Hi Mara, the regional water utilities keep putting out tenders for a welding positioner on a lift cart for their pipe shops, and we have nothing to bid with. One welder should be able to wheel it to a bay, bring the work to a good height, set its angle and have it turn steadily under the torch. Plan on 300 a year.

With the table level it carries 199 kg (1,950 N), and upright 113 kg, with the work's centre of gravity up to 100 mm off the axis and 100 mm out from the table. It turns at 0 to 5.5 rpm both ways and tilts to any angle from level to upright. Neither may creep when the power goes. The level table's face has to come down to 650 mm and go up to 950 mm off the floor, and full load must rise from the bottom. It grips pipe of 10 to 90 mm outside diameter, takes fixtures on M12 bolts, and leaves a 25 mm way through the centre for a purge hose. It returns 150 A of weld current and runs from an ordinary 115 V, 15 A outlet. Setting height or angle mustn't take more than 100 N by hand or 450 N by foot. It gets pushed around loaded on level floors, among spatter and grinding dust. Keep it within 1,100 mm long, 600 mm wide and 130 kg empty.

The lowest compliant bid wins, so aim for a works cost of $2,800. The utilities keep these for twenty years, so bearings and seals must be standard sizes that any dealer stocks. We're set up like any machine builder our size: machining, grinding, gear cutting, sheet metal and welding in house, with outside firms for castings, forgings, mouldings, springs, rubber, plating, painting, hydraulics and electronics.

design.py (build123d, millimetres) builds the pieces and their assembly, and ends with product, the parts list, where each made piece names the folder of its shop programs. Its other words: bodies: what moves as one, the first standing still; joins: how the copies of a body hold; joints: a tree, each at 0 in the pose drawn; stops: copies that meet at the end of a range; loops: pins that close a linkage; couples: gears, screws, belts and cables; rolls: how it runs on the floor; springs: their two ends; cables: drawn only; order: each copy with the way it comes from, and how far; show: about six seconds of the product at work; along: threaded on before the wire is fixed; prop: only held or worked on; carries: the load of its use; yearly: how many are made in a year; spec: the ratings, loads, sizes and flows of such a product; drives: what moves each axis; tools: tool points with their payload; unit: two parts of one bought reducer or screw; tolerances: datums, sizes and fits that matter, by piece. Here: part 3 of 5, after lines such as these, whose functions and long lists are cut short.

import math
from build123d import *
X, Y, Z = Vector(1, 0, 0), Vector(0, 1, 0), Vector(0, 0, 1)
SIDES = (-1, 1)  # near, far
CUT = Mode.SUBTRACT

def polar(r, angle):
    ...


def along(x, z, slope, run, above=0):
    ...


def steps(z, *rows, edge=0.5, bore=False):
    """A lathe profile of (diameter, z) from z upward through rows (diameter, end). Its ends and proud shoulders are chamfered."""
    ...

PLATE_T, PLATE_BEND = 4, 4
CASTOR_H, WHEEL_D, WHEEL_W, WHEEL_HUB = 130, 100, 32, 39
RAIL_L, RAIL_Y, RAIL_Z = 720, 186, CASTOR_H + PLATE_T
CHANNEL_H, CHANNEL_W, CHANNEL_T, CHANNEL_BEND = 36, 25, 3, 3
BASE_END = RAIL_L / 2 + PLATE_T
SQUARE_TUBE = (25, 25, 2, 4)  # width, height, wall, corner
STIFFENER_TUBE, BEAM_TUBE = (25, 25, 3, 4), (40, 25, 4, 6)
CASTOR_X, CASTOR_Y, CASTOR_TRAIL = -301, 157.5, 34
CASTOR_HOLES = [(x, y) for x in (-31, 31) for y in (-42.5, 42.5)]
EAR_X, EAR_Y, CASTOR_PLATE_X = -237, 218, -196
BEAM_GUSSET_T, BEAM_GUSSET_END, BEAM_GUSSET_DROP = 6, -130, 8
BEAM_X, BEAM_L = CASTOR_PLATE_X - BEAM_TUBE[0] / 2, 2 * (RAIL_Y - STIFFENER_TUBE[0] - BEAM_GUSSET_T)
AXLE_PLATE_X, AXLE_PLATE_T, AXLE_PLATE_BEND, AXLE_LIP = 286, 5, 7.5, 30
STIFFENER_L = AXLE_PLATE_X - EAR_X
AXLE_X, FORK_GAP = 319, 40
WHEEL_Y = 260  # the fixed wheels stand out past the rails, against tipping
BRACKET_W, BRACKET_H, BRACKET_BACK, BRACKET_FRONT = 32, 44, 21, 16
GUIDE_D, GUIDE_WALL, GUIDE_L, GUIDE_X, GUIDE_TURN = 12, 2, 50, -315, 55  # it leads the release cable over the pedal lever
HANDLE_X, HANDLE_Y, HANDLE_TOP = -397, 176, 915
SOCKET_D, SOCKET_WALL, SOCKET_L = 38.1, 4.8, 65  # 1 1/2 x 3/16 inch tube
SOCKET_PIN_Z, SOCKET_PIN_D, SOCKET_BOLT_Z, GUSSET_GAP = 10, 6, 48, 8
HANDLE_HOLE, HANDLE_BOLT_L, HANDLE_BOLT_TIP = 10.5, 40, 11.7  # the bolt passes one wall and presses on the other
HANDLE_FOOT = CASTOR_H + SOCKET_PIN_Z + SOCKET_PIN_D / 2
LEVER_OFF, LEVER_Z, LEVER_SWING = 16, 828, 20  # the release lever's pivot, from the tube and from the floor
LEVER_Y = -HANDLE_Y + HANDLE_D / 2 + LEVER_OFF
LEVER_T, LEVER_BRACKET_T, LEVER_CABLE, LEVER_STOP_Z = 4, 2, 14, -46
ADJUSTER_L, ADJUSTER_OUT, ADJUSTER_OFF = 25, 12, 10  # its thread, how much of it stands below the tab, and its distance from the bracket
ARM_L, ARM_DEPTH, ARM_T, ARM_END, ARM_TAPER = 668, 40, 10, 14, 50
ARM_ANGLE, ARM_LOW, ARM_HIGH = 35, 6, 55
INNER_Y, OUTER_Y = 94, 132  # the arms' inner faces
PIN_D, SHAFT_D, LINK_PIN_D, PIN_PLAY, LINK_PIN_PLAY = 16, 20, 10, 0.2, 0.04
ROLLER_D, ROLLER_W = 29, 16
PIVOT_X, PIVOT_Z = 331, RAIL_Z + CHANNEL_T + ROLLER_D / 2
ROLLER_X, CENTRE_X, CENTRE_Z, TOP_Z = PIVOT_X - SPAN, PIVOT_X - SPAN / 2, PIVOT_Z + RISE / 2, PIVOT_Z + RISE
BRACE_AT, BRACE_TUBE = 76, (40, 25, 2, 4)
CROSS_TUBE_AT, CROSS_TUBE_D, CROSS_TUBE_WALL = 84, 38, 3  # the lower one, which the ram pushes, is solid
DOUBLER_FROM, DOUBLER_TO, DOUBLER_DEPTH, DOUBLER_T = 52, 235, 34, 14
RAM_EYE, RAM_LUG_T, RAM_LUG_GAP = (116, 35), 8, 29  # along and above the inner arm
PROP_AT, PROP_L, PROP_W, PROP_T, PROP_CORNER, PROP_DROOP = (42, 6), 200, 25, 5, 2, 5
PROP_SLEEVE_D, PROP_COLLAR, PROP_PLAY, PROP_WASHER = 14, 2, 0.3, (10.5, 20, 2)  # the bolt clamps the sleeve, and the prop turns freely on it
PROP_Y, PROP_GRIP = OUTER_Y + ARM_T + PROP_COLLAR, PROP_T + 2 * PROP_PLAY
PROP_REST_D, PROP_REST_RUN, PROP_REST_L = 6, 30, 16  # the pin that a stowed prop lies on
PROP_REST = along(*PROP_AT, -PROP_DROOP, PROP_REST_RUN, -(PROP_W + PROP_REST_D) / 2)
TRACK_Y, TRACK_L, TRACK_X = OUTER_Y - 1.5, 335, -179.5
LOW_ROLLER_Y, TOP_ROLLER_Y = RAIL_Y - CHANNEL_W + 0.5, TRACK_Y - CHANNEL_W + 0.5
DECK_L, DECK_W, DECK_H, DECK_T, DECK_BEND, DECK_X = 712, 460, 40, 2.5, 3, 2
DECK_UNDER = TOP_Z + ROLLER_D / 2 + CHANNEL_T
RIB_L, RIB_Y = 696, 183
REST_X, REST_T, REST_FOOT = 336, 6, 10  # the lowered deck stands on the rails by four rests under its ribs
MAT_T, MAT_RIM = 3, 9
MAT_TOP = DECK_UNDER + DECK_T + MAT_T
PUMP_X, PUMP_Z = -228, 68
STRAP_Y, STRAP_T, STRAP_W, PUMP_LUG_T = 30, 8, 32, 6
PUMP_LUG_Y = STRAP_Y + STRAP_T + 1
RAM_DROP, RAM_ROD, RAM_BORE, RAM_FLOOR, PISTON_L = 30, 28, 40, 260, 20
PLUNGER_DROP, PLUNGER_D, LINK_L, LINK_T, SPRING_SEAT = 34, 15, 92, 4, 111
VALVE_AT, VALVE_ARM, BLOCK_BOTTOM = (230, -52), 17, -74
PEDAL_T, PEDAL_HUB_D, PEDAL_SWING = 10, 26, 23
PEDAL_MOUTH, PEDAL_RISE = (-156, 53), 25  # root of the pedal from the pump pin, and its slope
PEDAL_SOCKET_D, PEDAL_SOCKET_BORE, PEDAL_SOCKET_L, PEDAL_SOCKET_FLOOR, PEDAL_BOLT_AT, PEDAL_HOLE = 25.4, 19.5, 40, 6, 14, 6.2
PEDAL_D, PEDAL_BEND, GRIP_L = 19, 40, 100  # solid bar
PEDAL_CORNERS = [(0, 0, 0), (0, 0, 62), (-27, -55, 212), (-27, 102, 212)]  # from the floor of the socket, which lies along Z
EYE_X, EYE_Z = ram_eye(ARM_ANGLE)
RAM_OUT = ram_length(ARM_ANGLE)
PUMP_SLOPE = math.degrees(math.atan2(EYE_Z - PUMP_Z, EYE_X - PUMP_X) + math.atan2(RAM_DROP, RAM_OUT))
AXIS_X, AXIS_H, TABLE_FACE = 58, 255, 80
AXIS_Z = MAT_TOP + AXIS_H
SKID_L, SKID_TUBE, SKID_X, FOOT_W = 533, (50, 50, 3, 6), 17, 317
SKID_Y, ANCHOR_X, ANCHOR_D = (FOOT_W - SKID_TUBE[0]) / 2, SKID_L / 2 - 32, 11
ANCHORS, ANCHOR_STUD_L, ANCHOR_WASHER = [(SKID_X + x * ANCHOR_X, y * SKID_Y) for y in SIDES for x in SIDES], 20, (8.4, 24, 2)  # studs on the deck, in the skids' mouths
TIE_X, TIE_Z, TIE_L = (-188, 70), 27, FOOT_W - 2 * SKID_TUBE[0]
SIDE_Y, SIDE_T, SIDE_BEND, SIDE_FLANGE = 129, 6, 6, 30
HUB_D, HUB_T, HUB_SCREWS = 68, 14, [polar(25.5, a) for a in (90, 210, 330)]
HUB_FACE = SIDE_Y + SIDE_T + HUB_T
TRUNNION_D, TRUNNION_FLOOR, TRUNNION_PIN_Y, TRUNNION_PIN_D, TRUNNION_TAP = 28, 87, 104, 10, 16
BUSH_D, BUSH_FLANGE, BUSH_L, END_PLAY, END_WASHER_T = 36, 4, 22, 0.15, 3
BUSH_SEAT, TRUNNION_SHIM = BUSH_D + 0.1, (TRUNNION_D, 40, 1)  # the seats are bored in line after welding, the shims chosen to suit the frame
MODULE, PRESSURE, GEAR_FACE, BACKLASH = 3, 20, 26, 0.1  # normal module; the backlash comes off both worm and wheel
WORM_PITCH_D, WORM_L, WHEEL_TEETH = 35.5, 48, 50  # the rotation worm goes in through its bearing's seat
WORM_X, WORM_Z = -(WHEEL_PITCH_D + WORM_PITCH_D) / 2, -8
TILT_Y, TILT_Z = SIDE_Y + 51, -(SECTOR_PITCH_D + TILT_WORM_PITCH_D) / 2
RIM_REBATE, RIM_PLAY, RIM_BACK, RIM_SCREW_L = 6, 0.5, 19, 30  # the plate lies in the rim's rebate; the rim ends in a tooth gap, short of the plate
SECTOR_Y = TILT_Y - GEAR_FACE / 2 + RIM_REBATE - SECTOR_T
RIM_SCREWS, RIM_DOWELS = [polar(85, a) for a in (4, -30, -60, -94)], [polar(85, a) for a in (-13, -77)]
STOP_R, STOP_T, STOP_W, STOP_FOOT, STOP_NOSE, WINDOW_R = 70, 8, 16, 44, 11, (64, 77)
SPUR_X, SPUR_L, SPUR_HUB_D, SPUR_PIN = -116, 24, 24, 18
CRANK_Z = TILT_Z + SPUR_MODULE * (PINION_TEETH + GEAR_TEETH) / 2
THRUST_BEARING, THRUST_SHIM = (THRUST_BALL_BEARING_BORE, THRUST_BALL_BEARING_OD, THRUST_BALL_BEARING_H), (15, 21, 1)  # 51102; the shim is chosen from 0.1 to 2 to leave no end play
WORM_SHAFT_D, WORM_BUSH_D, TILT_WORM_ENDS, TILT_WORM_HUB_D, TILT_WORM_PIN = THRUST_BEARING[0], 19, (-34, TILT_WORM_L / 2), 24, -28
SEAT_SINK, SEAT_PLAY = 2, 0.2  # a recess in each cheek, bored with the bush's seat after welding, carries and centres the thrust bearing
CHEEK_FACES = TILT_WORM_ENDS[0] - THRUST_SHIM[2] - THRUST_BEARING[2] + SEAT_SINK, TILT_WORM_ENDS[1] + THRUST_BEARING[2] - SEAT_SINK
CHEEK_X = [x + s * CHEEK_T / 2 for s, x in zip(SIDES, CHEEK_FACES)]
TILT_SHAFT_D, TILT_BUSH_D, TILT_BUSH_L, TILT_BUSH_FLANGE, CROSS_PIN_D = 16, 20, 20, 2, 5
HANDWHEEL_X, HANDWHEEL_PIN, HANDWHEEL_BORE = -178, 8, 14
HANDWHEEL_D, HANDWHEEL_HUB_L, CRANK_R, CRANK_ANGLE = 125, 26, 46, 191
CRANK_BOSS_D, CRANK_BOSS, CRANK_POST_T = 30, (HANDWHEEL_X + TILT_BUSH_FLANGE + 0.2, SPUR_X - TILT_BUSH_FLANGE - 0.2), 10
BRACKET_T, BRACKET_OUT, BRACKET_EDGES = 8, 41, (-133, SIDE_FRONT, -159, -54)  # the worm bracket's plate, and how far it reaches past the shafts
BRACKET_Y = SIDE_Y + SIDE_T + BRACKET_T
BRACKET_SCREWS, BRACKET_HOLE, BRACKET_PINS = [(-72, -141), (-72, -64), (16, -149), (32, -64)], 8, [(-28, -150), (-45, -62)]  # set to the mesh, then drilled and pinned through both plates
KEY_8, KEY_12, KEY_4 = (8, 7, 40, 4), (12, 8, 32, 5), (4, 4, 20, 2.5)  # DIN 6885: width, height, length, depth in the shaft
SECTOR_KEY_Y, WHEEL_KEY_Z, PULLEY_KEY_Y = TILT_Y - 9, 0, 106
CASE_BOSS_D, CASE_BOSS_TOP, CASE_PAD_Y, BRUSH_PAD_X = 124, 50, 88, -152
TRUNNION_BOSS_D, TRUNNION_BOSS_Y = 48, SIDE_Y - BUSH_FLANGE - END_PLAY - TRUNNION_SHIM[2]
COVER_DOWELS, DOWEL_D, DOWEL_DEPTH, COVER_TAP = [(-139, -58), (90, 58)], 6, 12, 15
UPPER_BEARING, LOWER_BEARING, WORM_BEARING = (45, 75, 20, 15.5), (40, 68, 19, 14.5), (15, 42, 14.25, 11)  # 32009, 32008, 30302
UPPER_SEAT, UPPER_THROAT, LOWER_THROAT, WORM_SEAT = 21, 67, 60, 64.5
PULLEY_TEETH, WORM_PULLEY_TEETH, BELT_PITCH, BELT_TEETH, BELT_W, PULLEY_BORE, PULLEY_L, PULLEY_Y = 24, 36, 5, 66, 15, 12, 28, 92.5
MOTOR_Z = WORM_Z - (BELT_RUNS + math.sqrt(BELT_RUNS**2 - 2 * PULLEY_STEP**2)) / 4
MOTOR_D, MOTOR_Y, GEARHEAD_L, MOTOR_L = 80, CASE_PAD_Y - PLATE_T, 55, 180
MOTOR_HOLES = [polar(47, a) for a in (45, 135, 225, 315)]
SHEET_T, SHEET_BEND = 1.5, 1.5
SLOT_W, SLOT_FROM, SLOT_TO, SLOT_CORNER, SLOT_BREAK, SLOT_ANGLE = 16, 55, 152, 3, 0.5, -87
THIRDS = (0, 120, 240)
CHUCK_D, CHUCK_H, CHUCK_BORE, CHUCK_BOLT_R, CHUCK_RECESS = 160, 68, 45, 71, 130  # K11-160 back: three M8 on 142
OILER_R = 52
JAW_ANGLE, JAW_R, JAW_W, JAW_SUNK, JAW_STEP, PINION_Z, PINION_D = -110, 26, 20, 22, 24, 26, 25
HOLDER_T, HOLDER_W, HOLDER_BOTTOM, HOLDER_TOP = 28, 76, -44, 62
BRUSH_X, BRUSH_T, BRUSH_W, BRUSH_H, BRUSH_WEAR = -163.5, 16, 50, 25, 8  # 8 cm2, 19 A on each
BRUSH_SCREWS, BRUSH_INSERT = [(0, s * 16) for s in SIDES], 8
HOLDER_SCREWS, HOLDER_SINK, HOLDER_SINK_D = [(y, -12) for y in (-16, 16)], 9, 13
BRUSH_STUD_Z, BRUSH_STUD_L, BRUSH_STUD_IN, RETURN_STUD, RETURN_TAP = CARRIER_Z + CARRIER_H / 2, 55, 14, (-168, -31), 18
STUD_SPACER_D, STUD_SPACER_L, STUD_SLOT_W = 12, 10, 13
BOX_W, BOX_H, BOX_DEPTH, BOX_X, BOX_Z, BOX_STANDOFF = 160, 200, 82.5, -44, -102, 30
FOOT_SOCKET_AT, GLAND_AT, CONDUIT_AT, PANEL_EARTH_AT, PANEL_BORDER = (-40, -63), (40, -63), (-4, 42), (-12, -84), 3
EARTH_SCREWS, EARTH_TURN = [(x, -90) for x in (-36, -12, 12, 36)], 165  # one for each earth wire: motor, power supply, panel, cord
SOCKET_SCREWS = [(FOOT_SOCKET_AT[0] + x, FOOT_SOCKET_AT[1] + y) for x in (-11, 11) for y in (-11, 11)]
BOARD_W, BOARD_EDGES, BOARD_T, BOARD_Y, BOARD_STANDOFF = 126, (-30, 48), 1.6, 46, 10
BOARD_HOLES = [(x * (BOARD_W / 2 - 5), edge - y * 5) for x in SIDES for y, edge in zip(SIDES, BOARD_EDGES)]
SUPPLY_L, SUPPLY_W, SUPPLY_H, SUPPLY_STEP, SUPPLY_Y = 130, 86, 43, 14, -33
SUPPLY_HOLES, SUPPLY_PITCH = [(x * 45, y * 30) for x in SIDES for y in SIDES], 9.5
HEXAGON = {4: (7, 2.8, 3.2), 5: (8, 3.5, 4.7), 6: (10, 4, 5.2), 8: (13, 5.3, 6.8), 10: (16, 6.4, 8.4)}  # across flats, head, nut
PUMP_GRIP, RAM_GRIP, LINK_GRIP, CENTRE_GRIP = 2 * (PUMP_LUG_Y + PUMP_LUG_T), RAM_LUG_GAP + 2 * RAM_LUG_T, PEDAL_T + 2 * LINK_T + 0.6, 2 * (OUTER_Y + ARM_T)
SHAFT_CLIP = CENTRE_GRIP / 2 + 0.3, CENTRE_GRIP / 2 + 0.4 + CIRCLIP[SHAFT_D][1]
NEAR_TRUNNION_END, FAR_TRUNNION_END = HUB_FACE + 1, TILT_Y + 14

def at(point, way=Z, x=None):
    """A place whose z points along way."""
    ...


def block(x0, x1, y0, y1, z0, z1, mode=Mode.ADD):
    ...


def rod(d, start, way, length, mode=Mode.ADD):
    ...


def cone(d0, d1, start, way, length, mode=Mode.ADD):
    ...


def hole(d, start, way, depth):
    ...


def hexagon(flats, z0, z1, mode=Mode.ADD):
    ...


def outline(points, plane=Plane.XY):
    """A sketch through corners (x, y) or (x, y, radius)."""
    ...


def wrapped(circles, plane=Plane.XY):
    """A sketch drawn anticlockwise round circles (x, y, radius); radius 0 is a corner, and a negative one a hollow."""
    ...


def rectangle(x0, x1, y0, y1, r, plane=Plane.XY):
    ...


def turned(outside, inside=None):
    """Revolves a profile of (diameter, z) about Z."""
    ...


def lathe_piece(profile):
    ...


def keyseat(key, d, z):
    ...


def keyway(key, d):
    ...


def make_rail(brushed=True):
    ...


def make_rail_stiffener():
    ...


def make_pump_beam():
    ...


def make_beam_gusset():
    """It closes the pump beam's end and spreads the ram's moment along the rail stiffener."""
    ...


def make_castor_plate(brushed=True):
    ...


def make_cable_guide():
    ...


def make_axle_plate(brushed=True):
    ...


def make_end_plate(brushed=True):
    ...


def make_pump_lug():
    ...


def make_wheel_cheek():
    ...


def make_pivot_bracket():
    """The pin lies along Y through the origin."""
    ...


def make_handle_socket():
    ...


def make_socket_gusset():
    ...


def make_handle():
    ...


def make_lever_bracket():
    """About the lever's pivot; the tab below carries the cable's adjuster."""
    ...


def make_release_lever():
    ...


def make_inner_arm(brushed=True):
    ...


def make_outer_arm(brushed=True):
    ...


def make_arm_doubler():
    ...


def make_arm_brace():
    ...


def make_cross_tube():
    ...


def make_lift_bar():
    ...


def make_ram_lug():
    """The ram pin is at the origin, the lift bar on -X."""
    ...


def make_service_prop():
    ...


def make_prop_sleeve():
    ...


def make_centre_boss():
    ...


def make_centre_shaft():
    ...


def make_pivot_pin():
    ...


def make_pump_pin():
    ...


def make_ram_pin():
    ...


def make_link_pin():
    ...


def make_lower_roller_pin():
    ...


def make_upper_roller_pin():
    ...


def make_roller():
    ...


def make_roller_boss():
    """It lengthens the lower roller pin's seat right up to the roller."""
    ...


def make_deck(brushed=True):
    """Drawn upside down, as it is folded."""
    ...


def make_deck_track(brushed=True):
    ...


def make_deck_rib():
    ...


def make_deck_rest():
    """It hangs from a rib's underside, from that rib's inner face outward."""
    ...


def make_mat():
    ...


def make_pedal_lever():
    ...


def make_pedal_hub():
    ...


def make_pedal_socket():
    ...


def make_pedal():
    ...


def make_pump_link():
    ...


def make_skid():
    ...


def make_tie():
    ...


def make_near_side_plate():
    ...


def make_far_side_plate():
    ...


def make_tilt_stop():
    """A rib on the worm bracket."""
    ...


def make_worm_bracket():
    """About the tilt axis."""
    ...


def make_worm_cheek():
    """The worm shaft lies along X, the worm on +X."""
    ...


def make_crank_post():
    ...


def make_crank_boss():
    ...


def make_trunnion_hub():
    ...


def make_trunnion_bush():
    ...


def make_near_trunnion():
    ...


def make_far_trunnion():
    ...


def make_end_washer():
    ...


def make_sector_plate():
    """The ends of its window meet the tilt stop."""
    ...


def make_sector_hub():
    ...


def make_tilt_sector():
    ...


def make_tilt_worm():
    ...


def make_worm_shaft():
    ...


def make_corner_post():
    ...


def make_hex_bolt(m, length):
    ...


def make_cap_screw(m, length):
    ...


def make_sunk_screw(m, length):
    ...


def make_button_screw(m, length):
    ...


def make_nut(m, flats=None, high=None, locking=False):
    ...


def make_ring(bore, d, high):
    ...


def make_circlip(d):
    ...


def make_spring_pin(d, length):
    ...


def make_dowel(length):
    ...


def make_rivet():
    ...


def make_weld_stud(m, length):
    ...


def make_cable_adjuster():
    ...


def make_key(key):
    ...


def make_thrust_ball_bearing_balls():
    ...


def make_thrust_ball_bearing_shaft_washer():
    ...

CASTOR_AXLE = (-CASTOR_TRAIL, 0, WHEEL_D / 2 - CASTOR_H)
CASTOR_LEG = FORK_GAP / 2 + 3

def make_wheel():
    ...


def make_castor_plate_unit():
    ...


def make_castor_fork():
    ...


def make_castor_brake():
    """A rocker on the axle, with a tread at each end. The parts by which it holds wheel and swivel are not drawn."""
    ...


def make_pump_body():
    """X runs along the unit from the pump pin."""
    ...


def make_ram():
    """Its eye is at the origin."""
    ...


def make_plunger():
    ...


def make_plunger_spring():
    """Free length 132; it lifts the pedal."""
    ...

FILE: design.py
def make_valve_lever():
    with BuildPart() as lever:
        turned([(13.8, -12.9), (13.8, -10.1), (10, -10.1), (10, 11)])
        extrude(wrapped([(0, 0, 9), (0, VALVE_ARM, 5)], Plane.XY.offset(7)), amount=4, dir=Z)
    return lever.part


def make_pedal_grip():
    bore = PEDAL_D - 0.6  # it is stretched over the bar
    with BuildPart() as grip:
        revolve(outline([(bore / 2, 0), (18, 0, 2), (18, 9, 2), (15, 11), (15, GRIP_L - 9), (18, GRIP_L - 7, 2), (18, GRIP_L + 2, 3), (0, GRIP_L + 2), (0, GRIP_L - 2), (bore / 2, GRIP_L - 2)], Plane.XZ), Axis.Z)
        with Locations((0, 0, GRIP_L / 2 + 1)), PolarLocations(15, 12):
            Cylinder(0.6, GRIP_L - 22, mode=CUT)
    return grip.part


# ================================================================ bought units of the positioner
def make_handwheel():
    r, hub = HANDWHEEL_D / 2, HANDWHEEL_HUB_L
    y, x = polar(CRANK_R, CRANK_ANGLE)
    with BuildPart() as wheel:
        revolve(outline([(HANDWHEEL_BORE / 2, 0), (14, 0, 1), (14, 13), (r - 12, hub), (r, hub, 4), (r, hub + 16, 4), (r - 24, hub + 16, 2), (r - 26, hub + 6), (14, hub - 4), (14, hub), (HANDWHEEL_BORE / 2, hub)], Plane.XZ), Axis.Z)
        add(lathe_piece(([(17, hub + 15), (17, hub + 19), (21, hub + 22), (23, hub + 45), (25, hub + 46), (26, hub + 76), (23, hub + 79)],)).moved(Pos(x, y)))
        hole(CROSS_PIN_D, (0, -20, HANDWHEEL_PIN), Y, 40)
    return wheel.part


def make_gearmotor():
    """Its face is at z = 0."""
    r = MOTOR_D / 2
    with BuildPart() as motor:
        extrude(rectangle(-r, r, -r, r, 5), amount=GEARHEAD_L, dir=-Z)
        turned([(MOTOR_D - 10, -MOTOR_L), (MOTOR_D, 4 - MOTOR_L), (MOTOR_D, 30 - MOTOR_L), (MOTOR_D - 2, 30 - MOTOR_L), (MOTOR_D - 2, -GEARHEAD_L), (30, -GEARHEAD_L), (30, 3)])
        rod(16, (-r - 4, 0, 17 - MOTOR_L), X, MOTOR_D + 8)  # brush caps
        rod(18, (0, 0, 45 - MOTOR_L), -Y, r + 10)  # lead outlet
        hole(PULLEY_BORE + 0.06, (0, 0, 3), -Z, 33)
        hole(20, (0, 0, -30), -Z, 5)
        for x, y in MOTOR_HOLES:
            hole(5, (x, y, 0), -Z, 12)
    return motor.part


def make_motor_shaft():
    with BuildPart() as shaft:
        turned([(19.8, -34.9), (19.8, -30.1), (PULLEY_BORE - 0.02, -30.1), (PULLEY_BORE - 0.02, PULLEY_Y + PULLEY_L - MOTOR_Y)])
        keyseat(KEY_4, PULLEY_BORE, PULLEY_KEY_Y - MOTOR_Y)
    return shaft.part


PULLEY_HUB, BELT_AT, BELT_BACK, CORD_LINE = 8, 18, 1.75, 0.57  # hub length; middle of the teeth; the belt and its cords over the pulley's tips
PULLEY_SIZES = {PULLEY_TEETH: (27, 42), WORM_PULLEY_TEETH: (38, 61)}  # hub, flanges


def pulley_r(teeth):
    return teeth * BELT_PITCH / math.tau - CORD_LINE


def make_pulley(teeth=PULLEY_TEETH):
    d, (hub, rim) = 2 * pulley_r(teeth), PULLEY_SIZES[teeth]
    with BuildPart() as pulley:
        turned([(hub, 0), (hub, PULLEY_HUB), (rim, PULLEY_HUB), (rim, PULLEY_HUB + 1.5), (d, PULLEY_HUB + 1.5), (d, PULLEY_L - 1.5), (rim, PULLEY_L - 1.5), (rim, PULLEY_L)],
               [(PULLEY_BORE, 0), (PULLEY_BORE, PULLEY_L)])
        with Locations((0, 0, BELT_AT)), PolarLocations(d / 2 - 0.6, teeth):
            Cylinder(1.55, 17, mode=CUT)
        keyway(KEY_4, PULLEY_BORE)
        hole(5, (0, 0, PULLEY_HUB / 2), Y, hub)
    return pulley.part


def make_belt():  # drawn without its teeth
    """About the worm's pulley; the motor's lies on -X."""
    with BuildPart() as belt:
        for over, mode in ((BELT_BACK, Mode.ADD), (0, CUT)):
            extrude(wrapped([(0, 0, pulley_r(WORM_PULLEY_TEETH) + over), (MOTOR_Z - WORM_Z, 0, pulley_r(PULLEY_TEETH) + over)]), amount=BELT_W / 2, both=True, mode=mode)
    return belt.part


JAW_TURNS = [JAW_ANGLE - SLOT_ANGLE + a for a in THIRDS]
PINION_TURNS = [a + 60 for a in JAW_TURNS]
SCROLL_Z, SCROLL_D = (CHUCK_H - JAW_SUNK - 10, CHUCK_H - JAW_SUNK - 0.1), (62, 124)
JAW_RANGE, JAW_GROOVE = [1.5 - JAW_R, 24], (-15, -7)


def make_chuck_body():
    r, (low, high) = CHUCK_D / 2, JAW_GROOVE
    with BuildPart() as body:
        turned(steps(0, (CHUCK_D, CHUCK_H), edge=1.5), [(CHUCK_RECESS, 0), (CHUCK_RECESS, 5), (CHUCK_BORE, 5), (CHUCK_BORE, CHUCK_H)])
        add(make_ring(SCROLL_D[0] - 0.1, SCROLL_D[1] + 0.2, SCROLL_Z[1] - SCROLL_Z[0] + 0.1).moved(Pos(0, 0, SCROLL_Z[0] - 0.05)), mode=CUT)
        w = JAW_W / 2 + 0.03
        half = [(w, -JAW_SUNK - 0.1), (w, low + 0.03), (w - 4, low + 0.03), (w - 4, high - 0.03), (w, high - 0.03), (w, 1)]
        for a in JAW_TURNS:
            way = Vector(*polar(1, a))
            extrude(outline(half + [(-x, z) for x, z in half[::-1]], Plane((0, 0, CHUCK_H), x_dir=Z.cross(way), z_dir=way)), amount=r + 1, dir=way, mode=CUT)
        for a in PINION_TURNS:
            way = Vector(*polar(1, a))
            hole(PINION_D + 0.1, way * 42 + Z * PINION_Z, way, r)
            hole(PINION_D + 3, way * 64 + Z * PINION_Z, way, 4)
            hole(PINION_D + 5, way * (r - 3) + Z * PINION_Z, way, 4)
        for a in THIRDS:
            hole(8, (*polar(CHUCK_BOLT_R, a), 0), Z, 17)
        hole(8, (OILER_R, 0, CHUCK_H), -Z, 1)  # ball oiler
        cone(6.5, 4, (OILER_R, 0, CHUCK_H - 1), Z, 0.8)
    return body.part


def make_chuck_scroll():  # its spiral and teeth are not drawn
    return make_ring(*SCROLL_D, SCROLL_Z[1] - SCROLL_Z[0])


def make_chuck_pinion():
    """Along Z from the chuck's axis."""
    end = CHUCK_D / 2 - 1.5
    with BuildPart() as pinion:
        turned([(19.8, 42.1), (19.8, 63), (PINION_D, 63), (PINION_D, 64.1), (PINION_D + 2.8, 64.1), (PINION_D + 2.8, 67.9), (PINION_D, 67.9), (PINION_D, end - 1), (PINION_D - 2, end)])
        block(-5, 5, -5, 5, end - 13, end, CUT)
        cone(17, 10, (0, 0, end), -Z, 2.5, CUT)
    return pinion.part


def make_jaw():
    """Its gripping edge is at x = 0, the chuck's face at z = 0."""
    s, w, highs = JAW_STEP, JAW_W / 2, (30, 16, 2)
    with BuildPart() as jaw:
        stair = [p for k, h in enumerate(highs) for p in ((k * s, h), (k * s + s - 1, h), (k * s + s, h - 1))]
        extrude(outline([(0, -JAW_SUNK), *stair, (3 * s, -JAW_SUNK)], Plane.XZ), amount=w, both=True)
        for side in SIDES:
            block(-1, 80, side * (w - 4), side * 20, *JAW_GROOVE, CUT)
            extrude(outline([(-1.5, 0), (8.5, side * 17.33), (-5, side * 17.33)]), amount=40, both=True, mode=CUT)
        for x, h in ((0, 30), (0, 16), (s, 30), (2 * s, 16)):  # serrations
            for drop in (5, 10):
                hole(2, (x, -20, h - drop), Y, 40)
    return jaw.part


def make_brush():
    with BuildPart() as brush:
        block(-BRUSH_T / 2, BRUSH_T / 2, -BRUSH_W / 2, BRUSH_W / 2, 0, BRUSH_H)
        chamfer(brush.edges().group_by(Axis.Z)[-1].filter_by(Axis.X), 0.5)
        for x, y in BRUSH_SCREWS:
            hole(4, (x, y, 0), Z, BRUSH_INSERT)
    return brush.part


LUG_T, LUG_L = 2.2, 26
LUG_ANGLE, LUG_NECK = 45, 5
LUG_KNEE = at((LUG_L / 2, 0, LUG_T / 2), X * polar(1, LUG_ANGLE)[0] + Z * polar(1, LUG_ANGLE)[1], Y)


def make_lug(m=8, t=LUG_T, length=LUG_L):
    with BuildPart() as lug:
        extrude(wrapped([(0, 0, m), (length / 2, 0, 0.6 * m)]), amount=t, dir=Z)
        rod(1.25 * m, (length / 2, 0, 0.625 * m), X, length / 2)
        Hole(m / 2 + 0.2)
    return lug.part


def make_angled_lug(m=8):
    with BuildPart() as lug:
        extrude(wrapped([(0, 0, m), (LUG_L / 2, 0, 0.6 * m)]), amount=LUG_T, dir=Z)
        add(lathe_piece(([(LUG_T, 0), (1.25 * m, LUG_NECK), (1.25 * m, LUG_NECK + LUG_L / 2)],)).moved(LUG_KNEE))
        Hole(m / 2 + 0.2)
    return lug.part


TOGGLE_PIVOT, TOGGLE_SWING, TOGGLE_DEPTH = 7.8, 26, 28


def make_toggle():
    """The panel's back is at z = 0."""
    with BuildPart() as switch:
        block(-9.5, 9.5, -14.5, 14.5, -20, 0)
        rod(12, (0, 0, 0), Z, 12)
        with Locations((0, 0, -24)), GridLocations(10.5, 9.5, 2, 3):
            Box(6.3, 0.8, TOGGLE_DEPTH - 20)
        with Locations((0, 0, TOGGLE_PIVOT)):
            Sphere(3.65, mode=CUT)
        cone(3.7, 5.9, (0, 0, TOGGLE_PIVOT), Z, 12 - TOGGLE_PIVOT, CUT)
    return switch.part


def make_toggle_lever():
    with BuildPart() as lever:
        Sphere(3.6)
        cone(3.2, 3.6, (0, 0, 0), Z, 5)
        cone(3.6, 6, (0, 0, 5), Z, 14)
        with Locations((0, 0, 19)):
            Sphere(3.02)
    return lever.part


def make_panel_nut():
    with BuildPart() as nut:
        rod(18, (0, 0, 0), Z, 0.8)
        hexagon(14, 0.8, 3.3)
        Hole(12 / 2)
    return nut.part


def make_power_supply():
    """Earth, neutral and live lie at its -X end, minus and plus at the other."""
    end, w = SUPPLY_L / 2, SUPPLY_W / 2
    with BuildPart() as supply:
        block(SUPPLY_STEP - end, end - SUPPLY_STEP, -w, w, 0, SUPPLY_H)
        block(-end, end, -w, w, 0, 8)
        for s, count in zip(SIDES, (3, 2)):
            x = s * (end - SUPPLY_STEP / 2)
            block(s * (end - SUPPLY_STEP), s * end, -count * SUPPLY_PITCH / 2, count * SUPPLY_PITCH / 2, 0, 17)
            with Locations((x, 0, 12.5)), GridLocations(0, SUPPLY_PITCH, 1, count + 1):
                Box(SUPPLY_STEP, 1.5, 25)
            with Locations((x, 0, 18)), GridLocations(0, SUPPLY_PITCH, 1, count):
                Cylinder(3.3, 2)
        for x, y in SUPPLY_HOLES:
            hole(3, (x, y, 0), Z, 4)
    return supply.part


def make_lamp():
    with BuildPart() as lamp:
        turned([(10, -36), (10, -28), (16, -28), (16, 0), (20, 0), (20, 4), (19, 5)])
        hole(14, (0, 0, 5), -Z, 3)
    return lamp.part


def make_lamp_lens():
    with BuildPart() as lens:
        rod(16.5, (0, 0, 0), Z, 5)
        fillet(lens.edges().sort_by(Axis.Z)[-1], 2)
        rod(14, (0, 0, 0), -Z, 3)
    return lens.part


def make_fuse_holder():
    with BuildPart() as holder:
        turned([(6, -40), (6, -32), (12, -32), (12, 0), (18, 0), (18, 3), (16, 3), (15.5, 12), (14, 13)])
        with Locations((0, 0, 13)), PolarLocations(5, 8):
            Box(2, 1.2, 1, mode=CUT)
    return holder.part


def make_potentiometer():
    with BuildPart() as body:
        turned([(24, -10), (24, 0), (8, 0), (8, 8)])
        with Locations((0, -16, -2)), GridLocations(7.5, 0, 3, 1):
            Box(2, 16, 0.6)
        hole(6.05, (0, 0, 8), -Z, 12)
        hole(12, (0, 0, -4), -Z, 3)
    return body.part


def make_dial_shaft():
    return lathe_piece(([(11.8, -6.9), (11.8, -4.1), (6, -4.1), (6, 20)],))

def make_knob():
    with BuildPart() as knob:
        turned([(37, 0), (37, 2), (29, 6), (26, 21), (24, 22)], [(15, 0), (15, 7), (6, 7), (6, 17.5), (0, 17.5), (0, 22)])
        with Locations((0, 0, 15)), PolarLocations(15.6, 12):
            Cylinder(2.6, 17, mode=CUT)
        extrude(outline([(19, 1.3), (19, 3), (15, 7), (15, 5)], Plane.YZ), amount=0.4, both=True, mode=CUT)  # index
    return knob.part


def make_knob_cap():
    return lathe_piece(([(20, 0), (20, 0.6), (19, 1)],))


def make_foot_socket():
    with BuildPart() as socket:
        extrude(rectangle(-15, 15, -15, 15, 3), amount=3, dir=Z)
        turned([(18, -16), (18, 0), (19, 0), (19, 11)])
        hole(14.5, (0, 0, 11), -Z, 4)
        with PolarLocations(3.5, 2):
            Hole(1)
        with Locations(*[(x - FOOT_SOCKET_AT[0], y - FOOT_SOCKET_AT[1]) for x, y in SOCKET_SCREWS]):
            Hole(3.2 / 2)
    return socket.part


CORD_D, CONDUIT_D, CONDUIT_FITTING_L = 8.5, 12, 32
MOTOR_CABLE_D, RETURN_LEAD_D, RETURN_SLEEVE_D, CUFF_L = 7, 10, 14, 6
RIB_PITCH, RIB_DEPTH, CONDUIT_WALL = 3, 0.9, 1.5


def make_gland():
    with BuildPart() as gland:
        hexagon(20, 0, 5)
        revolve(outline([(0, -8), (8, -8), (8, 0), (11.5, 0), (11.5, 1.5), (8, 1.5), (8, 9), (10.5, 9), (10.5, 22, 5), (0, 22)], Plane.XZ), Axis.Z)
        for z in (11, 14, 17):
            add(make_ring(19, 22, 1.2).moved(Pos(0, 0, z)), mode=CUT)
        Hole(CORD_D / 2)
    return gland.part


def make_conduit(way, d, start=0):
    """Corrugated tube of diameter d along a cable's way, from start after its beginning."""
    count = 2 * round((way.length - start) / RIB_PITCH)
    planes, x = [], None
    for k in range(count + 1):
        u = (start + (way.length - start) * k / count) / way.length
        heading = way % u
        x = (x - heading * x.dot(heading)).normalized() if x else Plane(way @ u, z_dir=heading).x_dir
        planes.append(Plane(way @ u, x_dir=x, z_dir=heading))
    with BuildPart() as conduit:
        loft([Face(Wire.make_circle(d / 2 - RIB_DEPTH * (k % 2), p)) for k, p in enumerate(planes)], ruled=True, clean=False)
        loft([Face(Wire.make_circle(d / 2 - CONDUIT_WALL, p)) for p in planes[::2]], ruled=True, clean=False, mode=CUT)
    return conduit.part


def make_lead_sleeve():
    """Its smooth cuffs are shrunk onto the barrels of the lugs."""
    with BuildPart() as sleeve:
        add(make_conduit(RETURN_LEAD, RETURN_SLEEVE_D))
        for mouth in LUG_MOUTHS:
            with Locations(mouth.offset(1 - CUFF_L)):
                add(make_ring(RETURN_LEAD_D, RETURN_SLEEVE_D + 0.6, CUFF_L))
    return sleeve.part


def make_conduit_fitting():
    with BuildPart() as fitting:
        hexagon(25, 0, 5)
        turned([(20, -9), (20, 12), (18, 12), (18, 14), (20, 14), (20, 20), (23, 20), (23, CONDUIT_FITTING_L - 2), (20, CONDUIT_FITTING_L)])
        add(make_button_screw(4, 3).moved(at((0, 13, CONDUIT_FITTING_L - 7), Y)))
        Hole(CONDUIT_D / 2)
    return fitting.part


PLUG_L, PLUG_SOCKET, PLUG_BARB = 44, 8, 0.5  # the barb snaps into the conduit's second groove


def make_motor_plug():
    with BuildPart() as plug:
        extrude(rectangle(-9, 9, -9, 9, 3), amount=PLUG_L / 2 - 6, both=True)
        rod(17, (0, 0, -PLUG_L / 2), Z, PLUG_L)
        block(8, 12, -3, 3, -8, 10)
        for s in SIDES:
            hole(CONDUIT_D, (0, 0, s * PLUG_L / 2), Z * -s, PLUG_SOCKET)
            with Locations((0, 0, s * (PLUG_L / 2 - PLUG_SOCKET + 1.5 * RIB_PITCH) - PLUG_BARB / 2)):
                add(make_ring(CONDUIT_D - 2 * PLUG_BARB, CONDUIT_D + 1, PLUG_BARB))
    return plug.part


def make_mains_plug():  # NEMA 5-15P
    with BuildPart() as plug:
        extrude(rectangle(-13, 13, -13, 13, 6), amount=28, dir=Z)
        cone(18, 12, (0, 0, 0), -Z, 16)
        for s in SIDES:
            block(0, 6.3, s * 5.6, s * 7.1, 28, 44)
        rod(4.8, (-7, 0, 28), Z, 20)
    return plug.part


def make_cord_tag():
    with BuildPart() as tag:
        extrude(wrapped([(0, 0, CORD_D / 2 + 0.4), (32, 0, 0.4)]), amount=6.5, both=True)
        Hole(CORD_D / 2)
    return tag.part


# ================================================================ where things stand
def upright(x, z, y, t=0, side=1, slope=0):
    """A flat piece, t thick, standing along the cart from y outward on that side."""
    c, s = polar(1, slope)
    return at((x, y + t if side > 0 else -y, z), -Y, (c, 0, s))


def across(point, y, way=1):
    """On an axis along Y through point (x, z)."""
    return at((point[0], y, point[1]), Y * way)


INNER_SLOPE = 180 - ARM_ANGLE
BASE_PIVOT, DECK_PIVOT, LOW_AXLE, TOP_AXLE, CENTRE = (PIVOT_X, PIVOT_Z), (PIVOT_X, TOP_Z), (ROLLER_X, PIVOT_Z), (ROLLER_X, TOP_Z), (CENTRE_X, CENTRE_Z)
LIFT_BAR, TOP_TUBE = (along(*BASE_PIVOT, INNER_SLOPE, run) for run in (CROSS_TUBE_AT, ARM_L - CROSS_TUBE_AT))
PROP_PIVOT, PUMP_AXLE, EYE = along(*LOW_AXLE, ARM_ANGLE, *PROP_AT), (PUMP_X, PUMP_Z), (EYE_X, EYE_Z)
LUG_SLOPE = math.degrees(math.atan2(EYE_Z - LIFT_BAR[1], EYE_X - LIFT_BAR[0]))
BASE_BRACKET_Y, DECK_BRACKET_Y = (y - 0.5 - PLATE_T + BRACKET_W / 2 for y in (INNER_Y, OUTER_Y))
PUMP = Pos(PUMP_X, 0, PUMP_Z) * Rot(0, -PUMP_SLOPE, 0)
PUMP_WAY = Vector(polar(1, PUMP_SLOPE)[0], 0, polar(1, PUMP_SLOPE)[1])
CRANK_PIN, PLUNGER_PIN = (along(*PUMP_AXLE, PUMP_SLOPE, run, -PLUNGER_DROP) for run in (0, LINK_L))
PEDAL_WAY = Vector(-polar(1, PEDAL_RISE)[0], 0, polar(1, PEDAL_RISE)[1])
PEDAL = at((PUMP_X + PEDAL_MOUTH[0], 0, PUMP_Z + PEDAL_MOUTH[1]), PEDAL_WAY, Y.cross(PEDAL_WAY))
LEVER = at((HANDLE_X, LEVER_Y, LEVER_Z), X, Y)
ADJUSTER = LEVER * at((LEVER_CABLE, LEVER_STOP_Z, -ADJUSTER_OFF), -Y)
GUIDE = Pos(GUIDE_X, 0, CASTOR_H - GUIDE_D / 2) * Rot(0, 0, GUIDE_TURN) * at((-GUIDE_L / 2, 0, 0), X)
CASTORS = [Pos(CASTOR_X, s * CASTOR_Y, CASTOR_H) for s in SIDES]
HEAD = Pos(AXIS_X, 0, AXIS_Z)
TABLE = HEAD * Rot(0, 0, SLOT_ANGLE)
CHUCK = TABLE * Pos(0, 0, TABLE_FACE)
WORM = HEAD * at((WORM_X, 0, WORM_Z), Y, -X)
MOTOR = HEAD * at((WORM_X, 0, MOTOR_Z), Y, -X)
WORM_TURN = 180 - (180 - SLOT_ANGLE) * WHEEL_TEETH % 360  # brings the thread into a gap of the wheel
PULLEY_SHAFTS = WORM * Rot(0, 0, WORM_TURN), MOTOR
WORM_SHAFT_AT, TILT_SHAFT_AT = (HEAD * at((0, TILT_Y, z), X) for z in (TILT_Z, CRANK_Z))
THRUST_SEATS = [HEAD * at((x + s * SEAT_SINK, TILT_Y, TILT_Z), X * -s) for s, x in zip(SIDES, CHEEK_FACES)]
CROSS_PINS = [(TILT_WORM_PIN, TILT_Z), (SPUR_X + SPUR_PIN, TILT_Z), (SPUR_X + SPUR_PIN, CRANK_Z), (HANDWHEEL_X - HANDWHEEL_PIN, CRANK_Z)]
TRUNNIONS = [HEAD * at((0, 0, 0), Y * s, -Z) for s in SIDES]
TRUNNION_ENDS = (NEAR_TRUNNION_END, FAR_TRUNNION_END)
BOX = HEAD * at((BOX_X, -SIDE_Y - SIDE_T - BOX_STANDOFF, BOX_Z), -Y)
PANEL_BACK = BOX * Pos(0, 0, BOX_DEPTH)
PANEL = PANEL_BACK * Pos(0, 0, SHEET_T)
BOARD = BOX * Pos(0, BOARD_Y, SHEET_T + BOARD_STANDOFF)
SUPPLY = BOX * Pos(0, SUPPLY_Y, SHEET_T)
CONDUIT = BOX * at((-BOX_W / 2, *CONDUIT_AT), -X, -Z)
FLIP = Rot(180, 0, 0)
EARTH_SEATS = [*[BOX * Pos(x, y, SHEET_T) * Rot(0, 0, EARTH_TURN) for x, y in EARTH_SCREWS], PANEL_BACK * Pos(*PANEL_EARTH_AT) * FLIP]
BRUSH_STUDS = [HEAD * at((BRUSH_X - BRUSH_T / 2 - STUD_SPACER_L, 0, BRUSH_STUD_Z), -X, (0, -1, 0.25)), HEAD * at((RETURN_STUD[0], -HOLDER_W / 2, RETURN_STUD[1]), -Y, -X)]
STUD_NUT = HEXAGON[8][2]
COIL_X, COIL_Y, COIL_R, COIL_PITCH, COIL_TURNS = -38, 5, 92, 10, 3  # the rest of the 2 m cord lies coiled between the skids
MOTOR_PLUG_AT, MAINS_PLUG_AT, CORD_TAG_AT = Vector(-222, -146, 690), Vector(COIL_X - 16, COIL_Y + 30, MAT_TOP + 13), Vector(-87, -270, 660)
CORD_TAG_WAY = Vector(-1, 0.1, 0.2).normalized()
CONDUIT_MOUTH, CONDUIT_BEND, PLUG_FLOOR = (CONDUIT * Pos(0, 0, -9)).position, 30, Y * (PLUG_L / 2 - PLUG_SOCKET)
BOX_CABLE = FilletPolyline(CONDUIT_MOUTH, CONDUIT_MOUTH - X * 118, (MOTOR_PLUG_AT.X, CONDUIT_MOUTH.Y, MOTOR_PLUG_AT.Z), MOTOR_PLUG_AT - PLUG_FLOOR, radius=CONDUIT_BEND)
MOTOR_CABLE = FilletPolyline(MOTOR_PLUG_AT + PLUG_FLOOR, MOTOR_PLUG_AT + Y * 60, (-138, -52, 678), (-110, -52, 654), radius=CONDUIT_BEND)
MOTOR_OUTLET, LOOP_Z, LOOP_X, LOOP_Y = (MOTOR * Pos(0, -MOTOR_D / 2 - 10, MOTOR_Y + 45 - MOTOR_L)).position, MAT_TOP + 42, 40, 20  # the lead's slack lies in a bight under the motor
MOTOR_LOOP = FilletPolyline(MOTOR_CABLE @ 1, MOTOR_CABLE @ 1 + (MOTOR_CABLE % 1) * CONDUIT_BEND, (MOTOR_OUTLET.X, LOOP_Y, LOOP_Z), (LOOP_X, LOOP_Y, LOOP_Z), (LOOP_X, MOTOR_OUTLET.Y, LOOP_Z),
                            (MOTOR_OUTLET.X + CONDUIT_BEND, MOTOR_OUTLET.Y, LOOP_Z), radius=CONDUIT_BEND)
LUG_SEATS = [p * Pos(0, 0, STUD_NUT) for p in BRUSH_STUDS]
LUG_MOUTHS = Plane(LUG_SEATS[0] * at((LUG_L, 0, 5), X)), Plane(LUG_SEATS[1] * LUG_KNEE).offset(LUG_NECK + LUG_L / 2)
LEAD_RUNS = 105, 26  # from each lug to the corner of its bend
RETURN_LEAD = FilletPolyline(LUG_MOUTHS[0].origin, *[mouth.offset(run).origin for mouth, run in zip(LUG_MOUTHS, LEAD_RUNS)], LUG_MOUTHS[1].origin, radius=CONDUIT_BEND)

if __name__ == "__main__":
    rail, stiffener, end_plate, pump_lug, cheek, bracket = make_rail(), make_rail_stiffener(), make_end_plate(), make_pump_lug(), make_wheel_cheek(), make_pivot_bracket()
    socket, gusset, wheel, skid, tie, worm_cheek = make_handle_socket(), make_socket_gusset(), make_wheel(), make_skid(), make_tie(), make_worm_cheek()
    outer_arm, inner_arm, doubler, boss, ram_lug = make_outer_arm(), make_inner_arm(), make_arm_doubler(), make_centre_boss(), make_ram_lug()
    prop, roller, roller_boss, low_pin, top_pin, pivot_pin = make_service_prop(), make_roller(), make_roller_boss(), make_lower_roller_pin(), make_upper_roller_pin(), make_pivot_pin()
    track, rib, link, link_pin, hub, bush, end_washer = make_deck_track(), make_deck_rib(), make_pump_link(), make_link_pin(), make_trunnion_hub(), make_trunnion_bush(), make_end_washer()
    castor_plate, castor_fork, castor_brake, jaw, pinion = make_castor_plate_unit(), make_castor_fork(), make_castor_brake(), make_jaw(), make_chuck_pinion()
    castor_bolt, castor_nut, nut_m10, clip_16, clip_10 = make_hex_bolt(8, 20), make_nut(8, locking=True), make_nut(10, locking=True), make_circlip(16), make_circlip(10)
    hub_screw, table_screw, worm_cap_screw, cover_screw = make_sunk_screw(6, 20), make_sunk_screw(8, 25), make_sunk_screw(4, 12), make_cap_screw(8, 20)
    post, toggle, toggle_lever, toggle_nut, screw_m3, screw_m4 = make_corner_post(), make_toggle(), make_toggle_lever(), make_panel_nut(), make_button_screw(3, 8), make_button_screw(4, 10)
    washer_m6, earth_terminal, board_screw, rest = make_ring(6.4, 12, 1.6), make_lug(4, 0.8, 18), make_button_screw(3, 6), make_deck_rest()
    holder_seats = [HEAD * at((BRUSH_PAD_X - HOLDER_T + HOLDER_SINK, y, z), -X) for y, z in HOLDER_SCREWS]
    turn = {-1: Rot(0, 0, 180), 1: Rot(0, 0, 0)}
    anchors = [Pos(x, y, MAT_TOP + SKID_TUBE[2]) for x, y in ANCHORS]
    worm_cups = [HEAD * across((WORM_X, WORM_Z), s * (WORM_SEAT + WORM_BEARING[2]), -s) for s in SIDES]
    castor_holes = [c * Pos(x, y) for c in CASTORS for x, y in CASTOR_HOLES]
    board_holes = [BOARD * Pos(x, y) for x, y in BOARD_HOLES]
    pivots = [across(BASE_PIVOT, s * BASE_BRACKET_Y - BRACKET_W / 2) for s in SIDES] + [across(DECK_PIVOT, s * (DECK_BRACKET_Y - BRACKET_W / 2), s) for s in SIDES]
    pump_pin, ram_pin = across(PUMP_AXLE, -PUMP_GRIP / 2), across(EYE, -RAM_GRIP / 2)
    link_pins = [across(p, -LINK_GRIP / 2) for p in (CRANK_PIN, PLUNGER_PIN)]
    fixed_axles = [across((AXLE_X, WHEEL_D / 2), s * WHEEL_Y, s) for s in SIDES]
    assembly = Compound(children=[
        # cart base
        Pos(0, 0, CASTOR_H) * make_castor_plate(),  # Castor plate-1
        GUIDE * make_cable_guide(),  # Cable guide-1
        Pos(0, 0, RAIL_Z - AXLE_PLATE_T) * make_axle_plate(),  # Axle plate-1
        *[turn[s] * Pos(0, RAIL_Y, RAIL_Z) * rail for s in SIDES],  # Rail
        *[at((EAR_X + STIFFENER_L / 2, s * (RAIL_Y - STIFFENER_TUBE[0] / 2), RAIL_Z - STIFFENER_TUBE[1] / 2), X) * stiffener for s in SIDES],  # Rail stiffener
        across((BEAM_X, CASTOR_H - BEAM_TUBE[1] / 2), 0) * make_pump_beam(),  # Pump beam-1
        *[upright(0, 0, BEAM_L / 2, BEAM_GUSSET_T, s) * make_beam_gusset() for s in SIDES],  # Beam gusset
        *[at((s * RAIL_L / 2, 0, RAIL_Z), X * s, Y * s) * end_plate for s in SIDES],  # End plate
        *[upright(*PUMP_AXLE, PUMP_LUG_Y, PUMP_LUG_T, s) * pump_lug for s in SIDES],  # Pump lug
        *[upright(AXLE_X, WHEEL_D / 2, y, PLATE_T, s) * cheek for s in SIDES for y in (WHEEL_Y + FORK_GAP / 2, WHEEL_Y - FORK_GAP / 2 - PLATE_T)],  # Wheel cheek
        *[Pos(PIVOT_X, s * BASE_BRACKET_Y, PIVOT_Z) * bracket for s in SIDES],  # Pivot bracket
        *[upright(-BASE_END, RAIL_Z, y, PLATE_T, s) * gusset for s in SIDES for y in (HANDLE_Y + GUSSET_GAP / 2, HANDLE_Y - GUSSET_GAP / 2 - PLATE_T)],  # Socket gusset
        *[Pos(HANDLE_X, s * HANDLE_Y, CASTOR_H) * socket for s in SIDES],  # Handle socket
        *[across((HANDLE_X, CASTOR_H + SOCKET_PIN_Z), s * HANDLE_Y + 20) * make_spring_pin(SOCKET_PIN_D, 40) for s in SIDES],  # Socket pin
        *[at((HANDLE_X - SOCKET_D / 2, s * HANDLE_Y, CASTOR_H + SOCKET_BOLT_Z), -X) * make_nut(10, 17, 8) for s in SIDES],  # Handle nut
        Pos(HANDLE_X, 0, HANDLE_FOOT) * make_handle(),  # Handle-1
        *[at((HANDLE_X + HANDLE_BOLT_TIP - HANDLE_BOLT_L, s * HANDLE_Y, CASTOR_H + SOCKET_BOLT_Z), -X) * make_hex_bolt(10, HANDLE_BOLT_L) for s in SIDES],  # Handle bolt
        LEVER * make_lever_bracket(),  # Lever bracket-1
        LEVER * Pos(0, 0, -0.5 - LEVER_T) * make_release_lever(),  # Release lever-1
        LEVER * Pos(0, 0, LEVER_BRACKET_T) * make_rivet(),  # Lever rivet-1
        ADJUSTER * Pos(0, 0, ADJUSTER_OUT) * make_cable_adjuster(),  # Cable adjuster-1
        *[ADJUSTER * p * make_nut(6) for p in (Pos(), Pos(0, 0, -LEVER_BRACKET_T) * FLIP)],  # Adjuster nut
        # wheels
        *[c * castor_plate for c in CASTORS],  # Castor top plate
        *[c * castor_fork for c in CASTORS],  # Castor fork
        *[c * at(CASTOR_AXLE, Y) * wheel for c in CASTORS],  # Castor wheel
        *[c * upright(CASTOR_AXLE[0], CASTOR_AXLE[2], CASTOR_LEG + 0.1, side=-1) * castor_brake for c in CASTORS],  # Castor brake
        *[h * Pos(0, 0, PLATE_T) * make_ring(8.4, 16, 1.6) for h in castor_holes],  # Castor washer
        *[h * Pos(0, 0, PLATE_T + 1.6) * castor_bolt for h in castor_holes],  # Castor bolt
        *[h * Pos(0, 0, -4) * FLIP * castor_nut for h in castor_holes],  # Castor nut
        *[a * wheel for a in fixed_axles],  # Wheel
        *[a * Pos(0, 0, -FORK_GAP / 2) * make_ring(10.2, 15, FORK_GAP) for a in fixed_axles],  # Wheel sleeve
        *[a * Pos(0, 0, FORK_GAP / 2 + PLATE_T) * make_hex_bolt(10, 65) for a in fixed_axles],  # Axle bolt
        *[a * FLIP * Pos(0, 0, FORK_GAP / 2 + PLATE_T) * nut_m10 for a in fixed_axles],  # Axle nut
        # scissors
        *[upright(*LOW_AXLE, OUTER_Y, ARM_T, s, ARM_ANGLE) * outer_arm for s in SIDES],  # Outer arm
        upright(*along(*LOW_AXLE, ARM_ANGLE, BRACE_AT), 0, slope=ARM_ANGLE) * make_arm_brace(),  # Arm brace-1
        *[across(LOW_AXLE, s * (OUTER_Y + ARM_T), s) * roller_boss for s in SIDES],  # Roller boss
        *[upright(*PROP_PIVOT, PROP_Y + PROP_PLAY, PROP_T, s, ARM_ANGLE - PROP_DROOP) * prop for s in SIDES],  # Service prop
        *[across(PROP_PIVOT, s * PROP_Y, s) * make_prop_sleeve() for s in SIDES],  # Prop sleeve
        *[across(PROP_PIVOT, s * (PROP_Y + PROP_GRIP), s) * make_ring(*PROP_WASHER) for s in SIDES],  # Prop washer
        *[across(PROP_PIVOT, s * (PROP_Y + PROP_GRIP + PROP_WASHER[2]), s) * make_hex_bolt(10, 35) for s in SIDES],  # Prop bolt
        *[across(PROP_PIVOT, s * OUTER_Y, -s) * nut_m10 for s in SIDES],  # Prop nut
        *[across(along(*LOW_AXLE, ARM_ANGLE, *PROP_REST), s * (PROP_Y + PROP_GRIP), s) * make_spring_pin(PROP_REST_D, PROP_REST_L) for s in SIDES],  # Prop rest
        *[upright(*BASE_PIVOT, INNER_Y, ARM_T, s, INNER_SLOPE) * inner_arm for s in SIDES],  # Inner arm
        *[upright(*BASE_PIVOT, INNER_Y + ARM_T, DOUBLER_T, s, INNER_SLOPE) * doubler for s in SIDES],  # Arm doubler
        *[across(CENTRE, s * (INNER_Y + ARM_T), s) * boss for s in SIDES],  # Centre boss
        across(LIFT_BAR, 0) * make_lift_bar(),  # Lift bar-1
        across(TOP_TUBE, 0) * make_cross_tube(),  # Cross tube-1
        *[upright(*EYE, RAM_LUG_GAP / 2, RAM_LUG_T, s, LUG_SLOPE) * ram_lug for s in SIDES],  # Ram lug
        across(CENTRE, 0) * make_centre_shaft(),  # Centre shaft-1
        *[across(CENTRE, s * (SHAFT_CLIP[0] + 0.05), s) * make_circlip(SHAFT_D) for s in SIDES],  # Shaft circlip
        *[p * pivot_pin for p in pivots],  # Pivot pin
        pump_pin * make_pump_pin(),  # Pump pin-1
        ram_pin * make_ram_pin(),  # Ram pin-1
        *[p * Pos(0, 0, grip + 0.35) * clip_16 for p, grip in zip([*pivots, pump_pin, ram_pin], [*[BRACKET_W] * 4, PUMP_GRIP, RAM_GRIP])],  # Pin circlip
        *[across(LOW_AXLE, s * OUTER_Y, s) * low_pin for s in SIDES],  # Lower roller pin
        *[across(TOP_AXLE, s * INNER_Y, s) * top_pin for s in SIDES],  # Upper roller pin
        *[across(p, s * y, s) * roller for p, y in ((LOW_AXLE, LOW_ROLLER_Y), (TOP_AXLE, TOP_ROLLER_Y)) for s in SIDES],  # Roller
        *[across(TOP_AXLE, s * (INNER_Y + ARM_T + 0.2), s) * make_ring(PIN_D, 22, 1.5) for s in SIDES],  # Roller shim
        *[across(p, s * (y + ROLLER_W + 0.15), s) * clip_16 for p, y in ((LOW_AXLE, LOW_ROLLER_Y), (TOP_AXLE, TOP_ROLLER_Y)) for s in SIDES],  # Roller circlip
        # deck
        Pos(DECK_X, 0, DECK_UNDER + DECK_T) * FLIP * make_deck(),  # Deck-1
        *[Pos(TRACK_X, s * TRACK_Y, DECK_UNDER - CHANNEL_H) * turn[s] * track for s in SIDES],  # Deck track
        *[at((DECK_X, s * RIB_Y, DECK_UNDER - SQUARE_TUBE[1] / 2), X) * rib for s in SIDES],  # Deck rib
        *[turn[s] * at((x * REST_X + s * DECK_X - REST_T / 2, RIB_Y - SQUARE_TUBE[0] / 2, DECK_UNDER - SQUARE_TUBE[1]), X, Y) * rest for s in SIDES for x in SIDES],  # Deck rest
        *[Pos(PIVOT_X, s * DECK_BRACKET_Y, TOP_Z) * FLIP * bracket for s in SIDES],  # Pivot bracket
        Pos(DECK_X, 0, MAT_TOP - MAT_T) * make_mat(),  # Mat-1
        *[Pos(x, y, MAT_TOP - MAT_T) * make_weld_stud(8, ANCHOR_STUD_L) for x, y in ANCHORS],  # Anchor stud
        # hydraulic unit and pedal
        PUMP * make_pump_body(),  # Pump body-1
        PUMP * Pos(RAM_OUT, 0, -RAM_DROP) * make_ram(),  # Ram-1

        PUMP * Pos(0, 0, -PLUNGER_DROP) * make_plunger(),  # Plunger-1
        PUMP * at((SPRING_SEAT, 0, -PLUNGER_DROP), X) * make_plunger_spring(),  # Plunger spring-1
        PUMP * across(VALVE_AT, STRAP_Y) * make_valve_lever(),  # Valve lever-1
        upright(*PUMP_AXLE, -PEDAL_T / 2, PEDAL_T) * make_pedal_lever(),  # Pedal lever-1
        across(PUMP_AXLE, 0.5 - STRAP_Y) * make_pedal_hub(),  # Pedal hub-1
        PEDAL * make_pedal_socket(),  # Pedal socket-1
        PEDAL * make_pedal(),  # Pedal-1
        PEDAL * at(Vector(PEDAL_CORNERS[-1]) - Y * (GRIP_L - 2), Y) * make_pedal_grip(),  # Pedal grip-1
        PEDAL * at((0, -PEDAL_SOCKET_D / 2, PEDAL_BOLT_AT), -Y) * make_hex_bolt(6, 35),  # Pedal bolt-1
        PEDAL * at((0, PEDAL_SOCKET_D / 2, PEDAL_BOLT_AT), Y) * make_nut(6, locking=True),  # Pedal nut-1
        *[upright(*along(*CRANK_PIN, PUMP_SLOPE, LINK_L / 2), PEDAL_T / 2 + 0.3, LINK_T, s, PUMP_SLOPE) * link for s in SIDES],  # Pump link
        *[p * link_pin for p in link_pins],  # Link pin
        *[p * Pos(0, 0, LINK_GRIP + 0.35) * clip_10 for p in link_pins],  # Link circlip
        # positioner frame
        *[at((SKID_X, s * SKID_Y, MAT_TOP + SKID_TUBE[1] / 2), X, Y) * skid for s in SIDES],  # Skid
        *[p * make_ring(*ANCHOR_WASHER) for p in anchors],  # Anchor washer
        *[p * Pos(0, 0, ANCHOR_WASHER[2]) * castor_nut for p in anchors],  # Anchor nut
        *[across((x, MAT_TOP + TIE_Z), 0) * tie for x in TIE_X],  # Tie
        HEAD * upright(0, 0, SIDE_Y, side=-1) * make_near_side_plate(),  # Near side plate-1
        HEAD * upright(0, 0, SIDE_Y) * make_far_side_plate(),  # Far side plate-1
        *[HEAD * at((0, s * (SIDE_Y + SIDE_T), 0), Y * s, X * -s) * hub for s in SIDES],  # Trunnion hub
        *[HEAD * at((x, s * HUB_FACE, z), Y * s) * hub_screw for s in SIDES for x, z in HUB_SCREWS],  # Hub screw
        *[t * Pos(0, 0, SIDE_Y) * bush for t in TRUNNIONS],  # Trunnion bush
        *[t * Pos(0, 0, TRUNNION_BOSS_Y) * make_ring(*TRUNNION_SHIM) for t in TRUNNIONS],  # Trunnion shim
        # tilt drive; its teeth and thrust bearings are greased
        HEAD * upright(0, 0, SIDE_Y + SIDE_T, BRACKET_T) * make_worm_bracket(),  # Worm bracket-1
        *[HEAD * across((x, TILT_Z), TILT_Y) * turn[-s] * worm_cheek for s, x in zip(SIDES, CHEEK_X)],  # Worm cheek
        HEAD * at((CRANK_BOSS[1] - CRANK_POST_T, TILT_Y, CRANK_Z), X, Y) * make_crank_post(),  # Crank post-1
        TILT_SHAFT_AT * Pos(0, 0, CRANK_BOSS[0]) * make_crank_boss(),  # Crank boss-1
        HEAD * Pos(0, BRACKET_Y, -STOP_R - STOP_T / 2) * make_tilt_stop(),  # Tilt stop-1
        *[HEAD * across(p, BRACKET_Y) * washer_m6 for p in BRACKET_SCREWS],  # Worm bracket washer
        *[HEAD * across(p, BRACKET_Y + 1.6) * make_cap_screw(6, 16) for p in BRACKET_SCREWS],  # Worm bracket screw
        *[HEAD * across(p, BRACKET_Y) * make_spring_pin(DOWEL_D, SIDE_T + BRACKET_T) for p in BRACKET_PINS],  # Worm bracket dowel
        TRUNNIONS[0] * make_near_trunnion(),  # Near trunnion-1
        TRUNNIONS[1] * make_far_trunnion(),  # Far trunnion-1
        *[HEAD * Pos(0, s * TRUNNION_PIN_Y, 22) * make_spring_pin(TRUNNION_PIN_D, 50) for s in SIDES],  # Trunnion pin
        *[t * Pos(0, 0, end) * end_washer for t, end in zip(TRUNNIONS, TRUNNION_ENDS)],  # End washer
        *[t * Pos(0, 0, end + END_WASHER_T) * make_cap_screw(10, 16) for t, end in zip(TRUNNIONS, TRUNNION_ENDS)],  # Trunnion screw, thread lock
        TRUNNIONS[1] * Pos(TRUNNION_D / 2 - KEY_8[3], 0, SECTOR_KEY_Y) * make_key(KEY_8),  # Sector key-1
        TRUNNIONS[1] * Pos(0, 0, HUB_FACE + END_PLAY) * make_sector_hub(),  # Sector hub-1
        TRUNNIONS[1] * Pos(0, 0, SECTOR_Y) * make_sector_plate(),  # Sector plate-1
        TRUNNIONS[1] * Pos(0, 0, TILT_Y) * make_tilt_sector(),  # Tilt sector-1
        *[TRUNNIONS[1] * Pos(x, y, TILT_Y + GEAR_FACE / 2) * make_cap_screw(6, RIM_SCREW_L) for x, y in RIM_SCREWS],  # Sector screw
        *[TRUNNIONS[1] * Pos(x, y, SECTOR_Y + 1) * make_dowel(20) for x, y in RIM_DOWELS],  # Sector dowel
        WORM_SHAFT_AT * make_tilt_worm(),  # Tilt worm-1
        WORM_SHAFT_AT * make_worm_shaft(),  # Worm shaft-1
        WORM_SHAFT_AT * Pos(0, 0, TILT_WORM_ENDS[0] - THRUST_SHIM[2]) * make_ring(*THRUST_SHIM),  # Thrust shim-1
        *[p * make_thrust_ball_bearing_shaft_washer() for p in THRUST_SEATS],  # Thrust bearing shaft washer
        *[p * make_thrust_ball_bearing_balls() for p in THRUST_SEATS],  # Thrust bearing balls
